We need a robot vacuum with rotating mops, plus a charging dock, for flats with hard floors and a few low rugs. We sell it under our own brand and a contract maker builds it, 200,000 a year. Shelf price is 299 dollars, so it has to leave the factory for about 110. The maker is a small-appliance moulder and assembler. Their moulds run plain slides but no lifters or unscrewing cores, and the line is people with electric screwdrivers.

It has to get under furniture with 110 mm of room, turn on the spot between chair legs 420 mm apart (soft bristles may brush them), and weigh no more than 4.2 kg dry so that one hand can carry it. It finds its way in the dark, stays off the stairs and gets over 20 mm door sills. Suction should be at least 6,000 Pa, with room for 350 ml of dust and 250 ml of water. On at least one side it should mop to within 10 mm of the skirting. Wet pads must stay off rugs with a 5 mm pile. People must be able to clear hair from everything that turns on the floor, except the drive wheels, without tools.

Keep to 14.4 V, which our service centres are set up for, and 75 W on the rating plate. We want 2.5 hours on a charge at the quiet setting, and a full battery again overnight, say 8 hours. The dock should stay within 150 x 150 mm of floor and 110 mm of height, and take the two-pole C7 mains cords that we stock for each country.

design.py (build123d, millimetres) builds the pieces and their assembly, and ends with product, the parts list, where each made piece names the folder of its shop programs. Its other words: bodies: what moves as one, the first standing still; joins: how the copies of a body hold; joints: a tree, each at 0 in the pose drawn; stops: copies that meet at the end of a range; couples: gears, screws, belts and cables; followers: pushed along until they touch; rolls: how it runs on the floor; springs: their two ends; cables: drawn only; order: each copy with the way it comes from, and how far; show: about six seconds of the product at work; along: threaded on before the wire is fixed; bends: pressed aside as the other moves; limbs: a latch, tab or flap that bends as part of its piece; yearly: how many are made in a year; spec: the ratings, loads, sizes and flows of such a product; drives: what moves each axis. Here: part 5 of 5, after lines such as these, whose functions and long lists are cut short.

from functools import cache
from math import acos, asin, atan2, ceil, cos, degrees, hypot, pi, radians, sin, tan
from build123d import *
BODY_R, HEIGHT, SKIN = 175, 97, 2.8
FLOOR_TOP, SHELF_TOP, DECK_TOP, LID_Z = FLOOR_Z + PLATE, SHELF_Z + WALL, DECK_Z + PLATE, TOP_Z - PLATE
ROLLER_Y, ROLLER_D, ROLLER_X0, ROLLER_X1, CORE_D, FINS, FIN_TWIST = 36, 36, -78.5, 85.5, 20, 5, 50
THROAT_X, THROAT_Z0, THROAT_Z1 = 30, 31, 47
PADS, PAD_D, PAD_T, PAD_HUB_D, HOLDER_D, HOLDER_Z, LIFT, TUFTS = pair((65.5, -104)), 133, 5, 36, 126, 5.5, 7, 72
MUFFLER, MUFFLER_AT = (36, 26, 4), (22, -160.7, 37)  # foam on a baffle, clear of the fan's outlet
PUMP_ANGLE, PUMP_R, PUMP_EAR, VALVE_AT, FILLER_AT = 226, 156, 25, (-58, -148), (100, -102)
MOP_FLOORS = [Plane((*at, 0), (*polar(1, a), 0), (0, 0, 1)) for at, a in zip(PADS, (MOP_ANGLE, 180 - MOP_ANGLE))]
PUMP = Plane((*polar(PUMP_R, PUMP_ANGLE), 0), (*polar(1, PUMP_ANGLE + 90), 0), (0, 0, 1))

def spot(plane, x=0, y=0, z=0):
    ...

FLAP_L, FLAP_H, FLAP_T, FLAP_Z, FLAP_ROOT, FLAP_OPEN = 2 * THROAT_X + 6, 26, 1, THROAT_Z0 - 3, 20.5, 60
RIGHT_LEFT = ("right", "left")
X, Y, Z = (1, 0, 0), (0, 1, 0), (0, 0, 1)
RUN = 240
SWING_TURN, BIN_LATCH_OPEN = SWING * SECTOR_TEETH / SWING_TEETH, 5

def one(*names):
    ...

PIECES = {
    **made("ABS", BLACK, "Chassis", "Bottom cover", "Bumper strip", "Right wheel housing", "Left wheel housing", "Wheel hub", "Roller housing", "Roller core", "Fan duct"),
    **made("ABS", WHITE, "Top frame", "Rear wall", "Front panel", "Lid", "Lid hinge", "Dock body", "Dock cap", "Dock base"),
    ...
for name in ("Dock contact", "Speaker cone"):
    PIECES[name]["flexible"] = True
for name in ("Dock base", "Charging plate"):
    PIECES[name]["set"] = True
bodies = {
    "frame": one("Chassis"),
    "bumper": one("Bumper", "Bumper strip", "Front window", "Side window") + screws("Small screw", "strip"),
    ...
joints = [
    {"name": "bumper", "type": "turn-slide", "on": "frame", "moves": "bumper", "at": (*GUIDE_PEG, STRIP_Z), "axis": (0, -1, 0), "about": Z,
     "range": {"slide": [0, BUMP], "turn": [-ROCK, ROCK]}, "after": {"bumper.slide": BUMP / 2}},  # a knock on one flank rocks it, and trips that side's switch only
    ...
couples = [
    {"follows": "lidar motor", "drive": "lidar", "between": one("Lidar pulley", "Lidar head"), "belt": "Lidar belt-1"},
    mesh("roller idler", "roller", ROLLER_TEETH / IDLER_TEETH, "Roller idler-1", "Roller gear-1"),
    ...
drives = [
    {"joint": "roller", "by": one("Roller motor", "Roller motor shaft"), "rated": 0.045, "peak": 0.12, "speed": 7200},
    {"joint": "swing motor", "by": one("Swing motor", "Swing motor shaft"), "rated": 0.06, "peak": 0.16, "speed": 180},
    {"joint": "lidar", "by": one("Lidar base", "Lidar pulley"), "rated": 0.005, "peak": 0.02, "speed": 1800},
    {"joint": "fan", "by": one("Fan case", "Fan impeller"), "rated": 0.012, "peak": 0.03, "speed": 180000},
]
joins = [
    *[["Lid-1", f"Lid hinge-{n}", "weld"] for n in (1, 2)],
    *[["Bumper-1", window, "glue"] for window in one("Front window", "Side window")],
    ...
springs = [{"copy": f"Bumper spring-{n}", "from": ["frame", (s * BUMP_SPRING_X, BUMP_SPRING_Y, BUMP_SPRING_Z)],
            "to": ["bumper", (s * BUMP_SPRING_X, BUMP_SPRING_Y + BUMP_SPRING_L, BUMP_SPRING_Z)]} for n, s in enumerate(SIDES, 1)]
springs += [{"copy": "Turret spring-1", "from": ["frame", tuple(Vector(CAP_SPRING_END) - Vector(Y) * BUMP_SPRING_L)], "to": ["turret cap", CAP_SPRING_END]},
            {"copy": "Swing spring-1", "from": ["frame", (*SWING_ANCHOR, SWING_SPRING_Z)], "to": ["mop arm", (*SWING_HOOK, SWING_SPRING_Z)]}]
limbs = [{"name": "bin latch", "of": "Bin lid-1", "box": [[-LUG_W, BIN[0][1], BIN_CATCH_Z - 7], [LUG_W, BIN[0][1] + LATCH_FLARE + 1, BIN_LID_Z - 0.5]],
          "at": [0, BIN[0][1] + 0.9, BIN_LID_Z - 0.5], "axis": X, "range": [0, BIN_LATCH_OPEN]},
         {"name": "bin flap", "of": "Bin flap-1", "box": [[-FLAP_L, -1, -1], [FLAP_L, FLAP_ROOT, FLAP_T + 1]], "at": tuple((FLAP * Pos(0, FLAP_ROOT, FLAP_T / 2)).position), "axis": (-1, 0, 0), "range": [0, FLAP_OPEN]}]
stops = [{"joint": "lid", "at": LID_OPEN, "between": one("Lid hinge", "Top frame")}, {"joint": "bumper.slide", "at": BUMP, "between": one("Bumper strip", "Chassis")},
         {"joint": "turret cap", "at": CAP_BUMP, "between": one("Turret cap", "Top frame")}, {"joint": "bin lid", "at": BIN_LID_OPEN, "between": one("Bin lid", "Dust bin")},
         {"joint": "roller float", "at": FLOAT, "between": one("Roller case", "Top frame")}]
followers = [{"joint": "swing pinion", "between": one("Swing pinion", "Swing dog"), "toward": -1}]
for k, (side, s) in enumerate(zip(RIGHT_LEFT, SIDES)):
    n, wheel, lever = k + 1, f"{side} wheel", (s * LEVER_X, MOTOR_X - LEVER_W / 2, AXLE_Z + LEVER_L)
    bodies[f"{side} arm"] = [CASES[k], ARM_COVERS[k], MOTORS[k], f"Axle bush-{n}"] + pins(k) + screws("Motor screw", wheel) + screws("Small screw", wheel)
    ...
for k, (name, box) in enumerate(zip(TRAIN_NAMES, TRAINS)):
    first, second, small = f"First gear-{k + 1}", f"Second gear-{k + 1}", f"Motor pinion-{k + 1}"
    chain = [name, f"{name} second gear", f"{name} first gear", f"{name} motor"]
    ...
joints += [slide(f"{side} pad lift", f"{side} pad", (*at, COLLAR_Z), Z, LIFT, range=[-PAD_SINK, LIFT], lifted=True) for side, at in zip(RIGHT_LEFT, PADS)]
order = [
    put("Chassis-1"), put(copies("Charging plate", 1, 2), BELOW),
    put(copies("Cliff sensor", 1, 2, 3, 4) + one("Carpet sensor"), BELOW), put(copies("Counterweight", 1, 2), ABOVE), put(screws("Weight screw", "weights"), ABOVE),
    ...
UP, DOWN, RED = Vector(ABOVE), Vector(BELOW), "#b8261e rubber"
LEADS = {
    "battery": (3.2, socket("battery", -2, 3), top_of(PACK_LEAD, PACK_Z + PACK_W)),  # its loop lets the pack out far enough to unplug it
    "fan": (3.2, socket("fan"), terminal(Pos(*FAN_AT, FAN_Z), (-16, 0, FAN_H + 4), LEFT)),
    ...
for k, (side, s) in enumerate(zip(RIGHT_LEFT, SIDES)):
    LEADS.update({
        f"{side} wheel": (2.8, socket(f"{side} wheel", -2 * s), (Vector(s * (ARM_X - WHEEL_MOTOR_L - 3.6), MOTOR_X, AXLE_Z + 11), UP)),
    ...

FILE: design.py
# The points between the ends
WAYS = {
    "battery": [(-64, 53, 65), (-80, 91, 70), (-59, 101, 69), (-54, 74, 68)],
    "fan": [(-97, 51, 52), (-84, -36, 65), (-57, -75, 51)],
    "lidar": [(47, 145, 64), (64, 45, 64)],
    "roller": [(-98, 85, 57), (-87, 60, 49), (-45, 55, 54)],
    "side brush": [(93, 99, 55)],
    "swing": [(101, -22, 64), (134, -66, 43), (130, -75, 28)],
    "turret": [(-36, 146, 63)],
    "bin": [(80, 90, 70), (81, 69, 70)],
    "pump": [(-104, 34, 51), (-105, -36, 51)],
    "right pad": [(94, 117, 60), (100, 95, 56), (95, 55, 51), (94, 26, 47), (98, -17, 40)],
    "left pad": [(-91, 119, 60), (-98, 96, 54), (-101, 64, 50), (-102, 39, 49), (-103, 13, 47), (-104, -13, 41), (-103, -39, 31)],
    "wall": [(112, 117, 45), (148, 74, 50)],
    "obstacle": [(38, 155, 49)],
    "carpet": [(40, 147, 58)],
    "keys": [(-21, 152, 64)],
    "speaker": [(71, 145, 53), (109, 83, 56), (147, 1, 57)],
    "dock supply": [(-42, 221, 87)],
    "tank hose": [(-62, -148, 33), (-72, -147, 28), (-86, -143, 30)],
    "left pad hose": [spot(PUMP, 16, 11.6, 39.6)],
    "right pad hose": [(-53, -139, 40), (3, -152, 52), (33, -152, 49), (41, -144, 50), (42, -124, 52)],  # the bow behind the fan pays out as the pad swings
    "right wheel": [(99, 89, 53)],
    "right drop": [(-25, 152, 68), (115, 83, 68)],
    "right lift": [spot(MOP_FLOORS[0], 35, 20, 28)],
    "right front cliff": [(46, 150, 55)],
    "right side cliff": [(62, 146, 57), (137, 35, 59), (151, 27, 54)],
    "right bump": [(68, 126, 71)],
    "right plate": [(-46, 146, 56), (-30, 142.5, 50), (22, 143.5, 43), (40, 148, 31), (40, 143, 22.6), (40, 136, 22.1)],
    "dock right contact": [(5, 187, 14), (23, 183, 6), (38, 172, 5)],
    "left wheel": [(-98, 92, 56)],
    "left drop": [(-56, 147, 63), (-96, 107, 70)],
    "left lift": [spot(MOP_FLOORS[1], 35, 20, 28)],
    "left front cliff": [(-57, 150, 55)],
    "left side cliff": [(-99, 126, 47), (-147, 63, 57)],
    "left bump": [(-51, 145, 63), (-57, 145, 66)],
    "left plate": [(-54, 149, 54), (-41, 148, 31), (-40, 143, 22.6), (-40, 136, 22.1)],
    "dock left contact": [(-3, 187, 16), (-38, 176, 5)],
}

# Cables that end on a moving body, and hang slack in their last span; and cables that lie wholly on one
ENDS_ON = {"right wheel": "right arm", "left wheel": "left arm", "roller": "roller float", "right pad": "mop arm", "right pad hose": "mop arm"}
LIES_ON = {"right lift": "mop arm", **{name: "dock" for name in LEADS if name.startswith("dock")}}


def stations(name):
    """(body, point, heading) about every 20 mm along a smooth line through a cable's points."""
    _, (start, leaves), (end, returns) = LEADS[name]
    points, body = [start, *map(Vector, WAYS[name]), end], LIES_ON.get(name, "frame")
    bisector = lambda a, b, c: ((b - a).normalized() + (c - b).normalized()).normalized()
    headings = [leaves, *map(bisector, points, points[1:], points[2:]), -returns]
    for a, b, u, v in zip(points, points[1:], headings, headings[1:]):
        reach = (b - a).length / 3
        span = Edge.make_bezier(a, a + u * reach, b - v * reach, b)
        count = 1 if b is end and name in ENDS_ON else ceil(span.length / 20)
        yield from ((body, span @ (k / count), span % (k / count)) for k in range(count))
    yield ENDS_ON.get(name, body), end, -returns


def run(name):
    """A hose, a single wire, or a red and a black wire side by side."""
    d, (_, leaves), _ = LEADS[name]
    line, across = list(stations(name)), [leaves.cross(Vector(Y) if abs(leaves.Z) > 0.9 else UP)]
    for _, _, heading in line:
        across.append((across[-1] - heading * heading.dot(across[-1])).normalized())

    def strand(size, finish, offset=0):
        return {"d": size, "finish": finish, "through": [[body, tuple(at + side * offset), tuple(way)] for (body, at, way), side in zip(line, across[1:])]}

    if name.endswith("hose"):
        return [strand(d, "#e8eef0 rubber")]
    if name.endswith(("plate", "contact")):
        return [strand(d, RED if "right" in name else "black rubber")]
    core = round(0.55 * d, 1)
    return [strand(core, RED, core / 2), strand(core, "black rubber", -core / 2)]


cables = [strand for name in LEADS for strand in run(name)]

CLEANING = {"side brush": -1, "roller": 2, "right pad": 1, "left pad": -1, "lidar": 2, "fan": 2}


def cleaning(turns):
    return {joint: 360 * turns * rate for joint, rate in CLEANING.items()}


def away(distance):
    return {"roll": -distance, "dock": distance}


ROBOT_GRAMS, DOCK_GRAMS = 3740, 390

product = {
    "name": "Robot vacuum with two spinning mops, at its charging dock",
    "yearly": 200000,
    "pieces": PIECES,
    "bodies": bodies,
    "joins": joins,
    "joints": joints,
    "stops": stops,
    "couples": couples,
    "followers": followers,
    "limbs": limbs,
    "drives": drives,
    "springs": springs,
    "bends": [one("Boot", "Dust bin")],
    "rolls": {"along": Y, "wheels": [["right wheel", "Tyre-1"], ["left wheel", "Tyre-2"], ["caster roller", "Caster roller-1"]]},
    "cables": cables,
    "order": order,
    "show": [
        {"move": {**away(RUN), "lidar": 720}, "seconds": 1.5},
        {"move": {**away(RUN / 2), **cleaning(2), "swing motor": -SWING_TURN, "bin flap": FLAP_OPEN}, "seconds": 1.5, "steady": True},
        {"move": {**away(0), **cleaning(4), "swing motor": 0}, "seconds": 1.5, "steady": True},
        {"move": {"right lift finger": 30, "left lift finger": 30, "bin flap": 0, "lid": 90}, "seconds": 1.5},
    ],
    "spec": {"size": [None, None, HEIGHT], "grams": ROBOT_GRAMS + DOCK_GRAMS, "volts": 14.4, "watts": 75, "run_hours": 2.5,
             "flows": [{"of": "air", "in": (0, ROLLER_Y - 10, THROAT_Z1 - 4), "out": (MUFFLER_AT[0], MUFFLER_AT[1] + MUFFLER[2] + 3, MUFFLER_AT[2]), "open": {"bin flap": FLAP_OPEN}, "bore": 5},
                       {"of": "water", "in": (*VALVE_AT, SHELF_TOP + 9), "out": (*VALVE_AT, SHELF_TOP - 13), "bore": 1.5}],  # then by hose, pump and nozzles to the pads
             "work": [{"drive": f"{side} lift finger", "by": "motor", "out": f"{side} pad lift", "travel": LIFT, "newtons": 0.3, "rated": 60} for side in RIGHT_LEFT]},
}
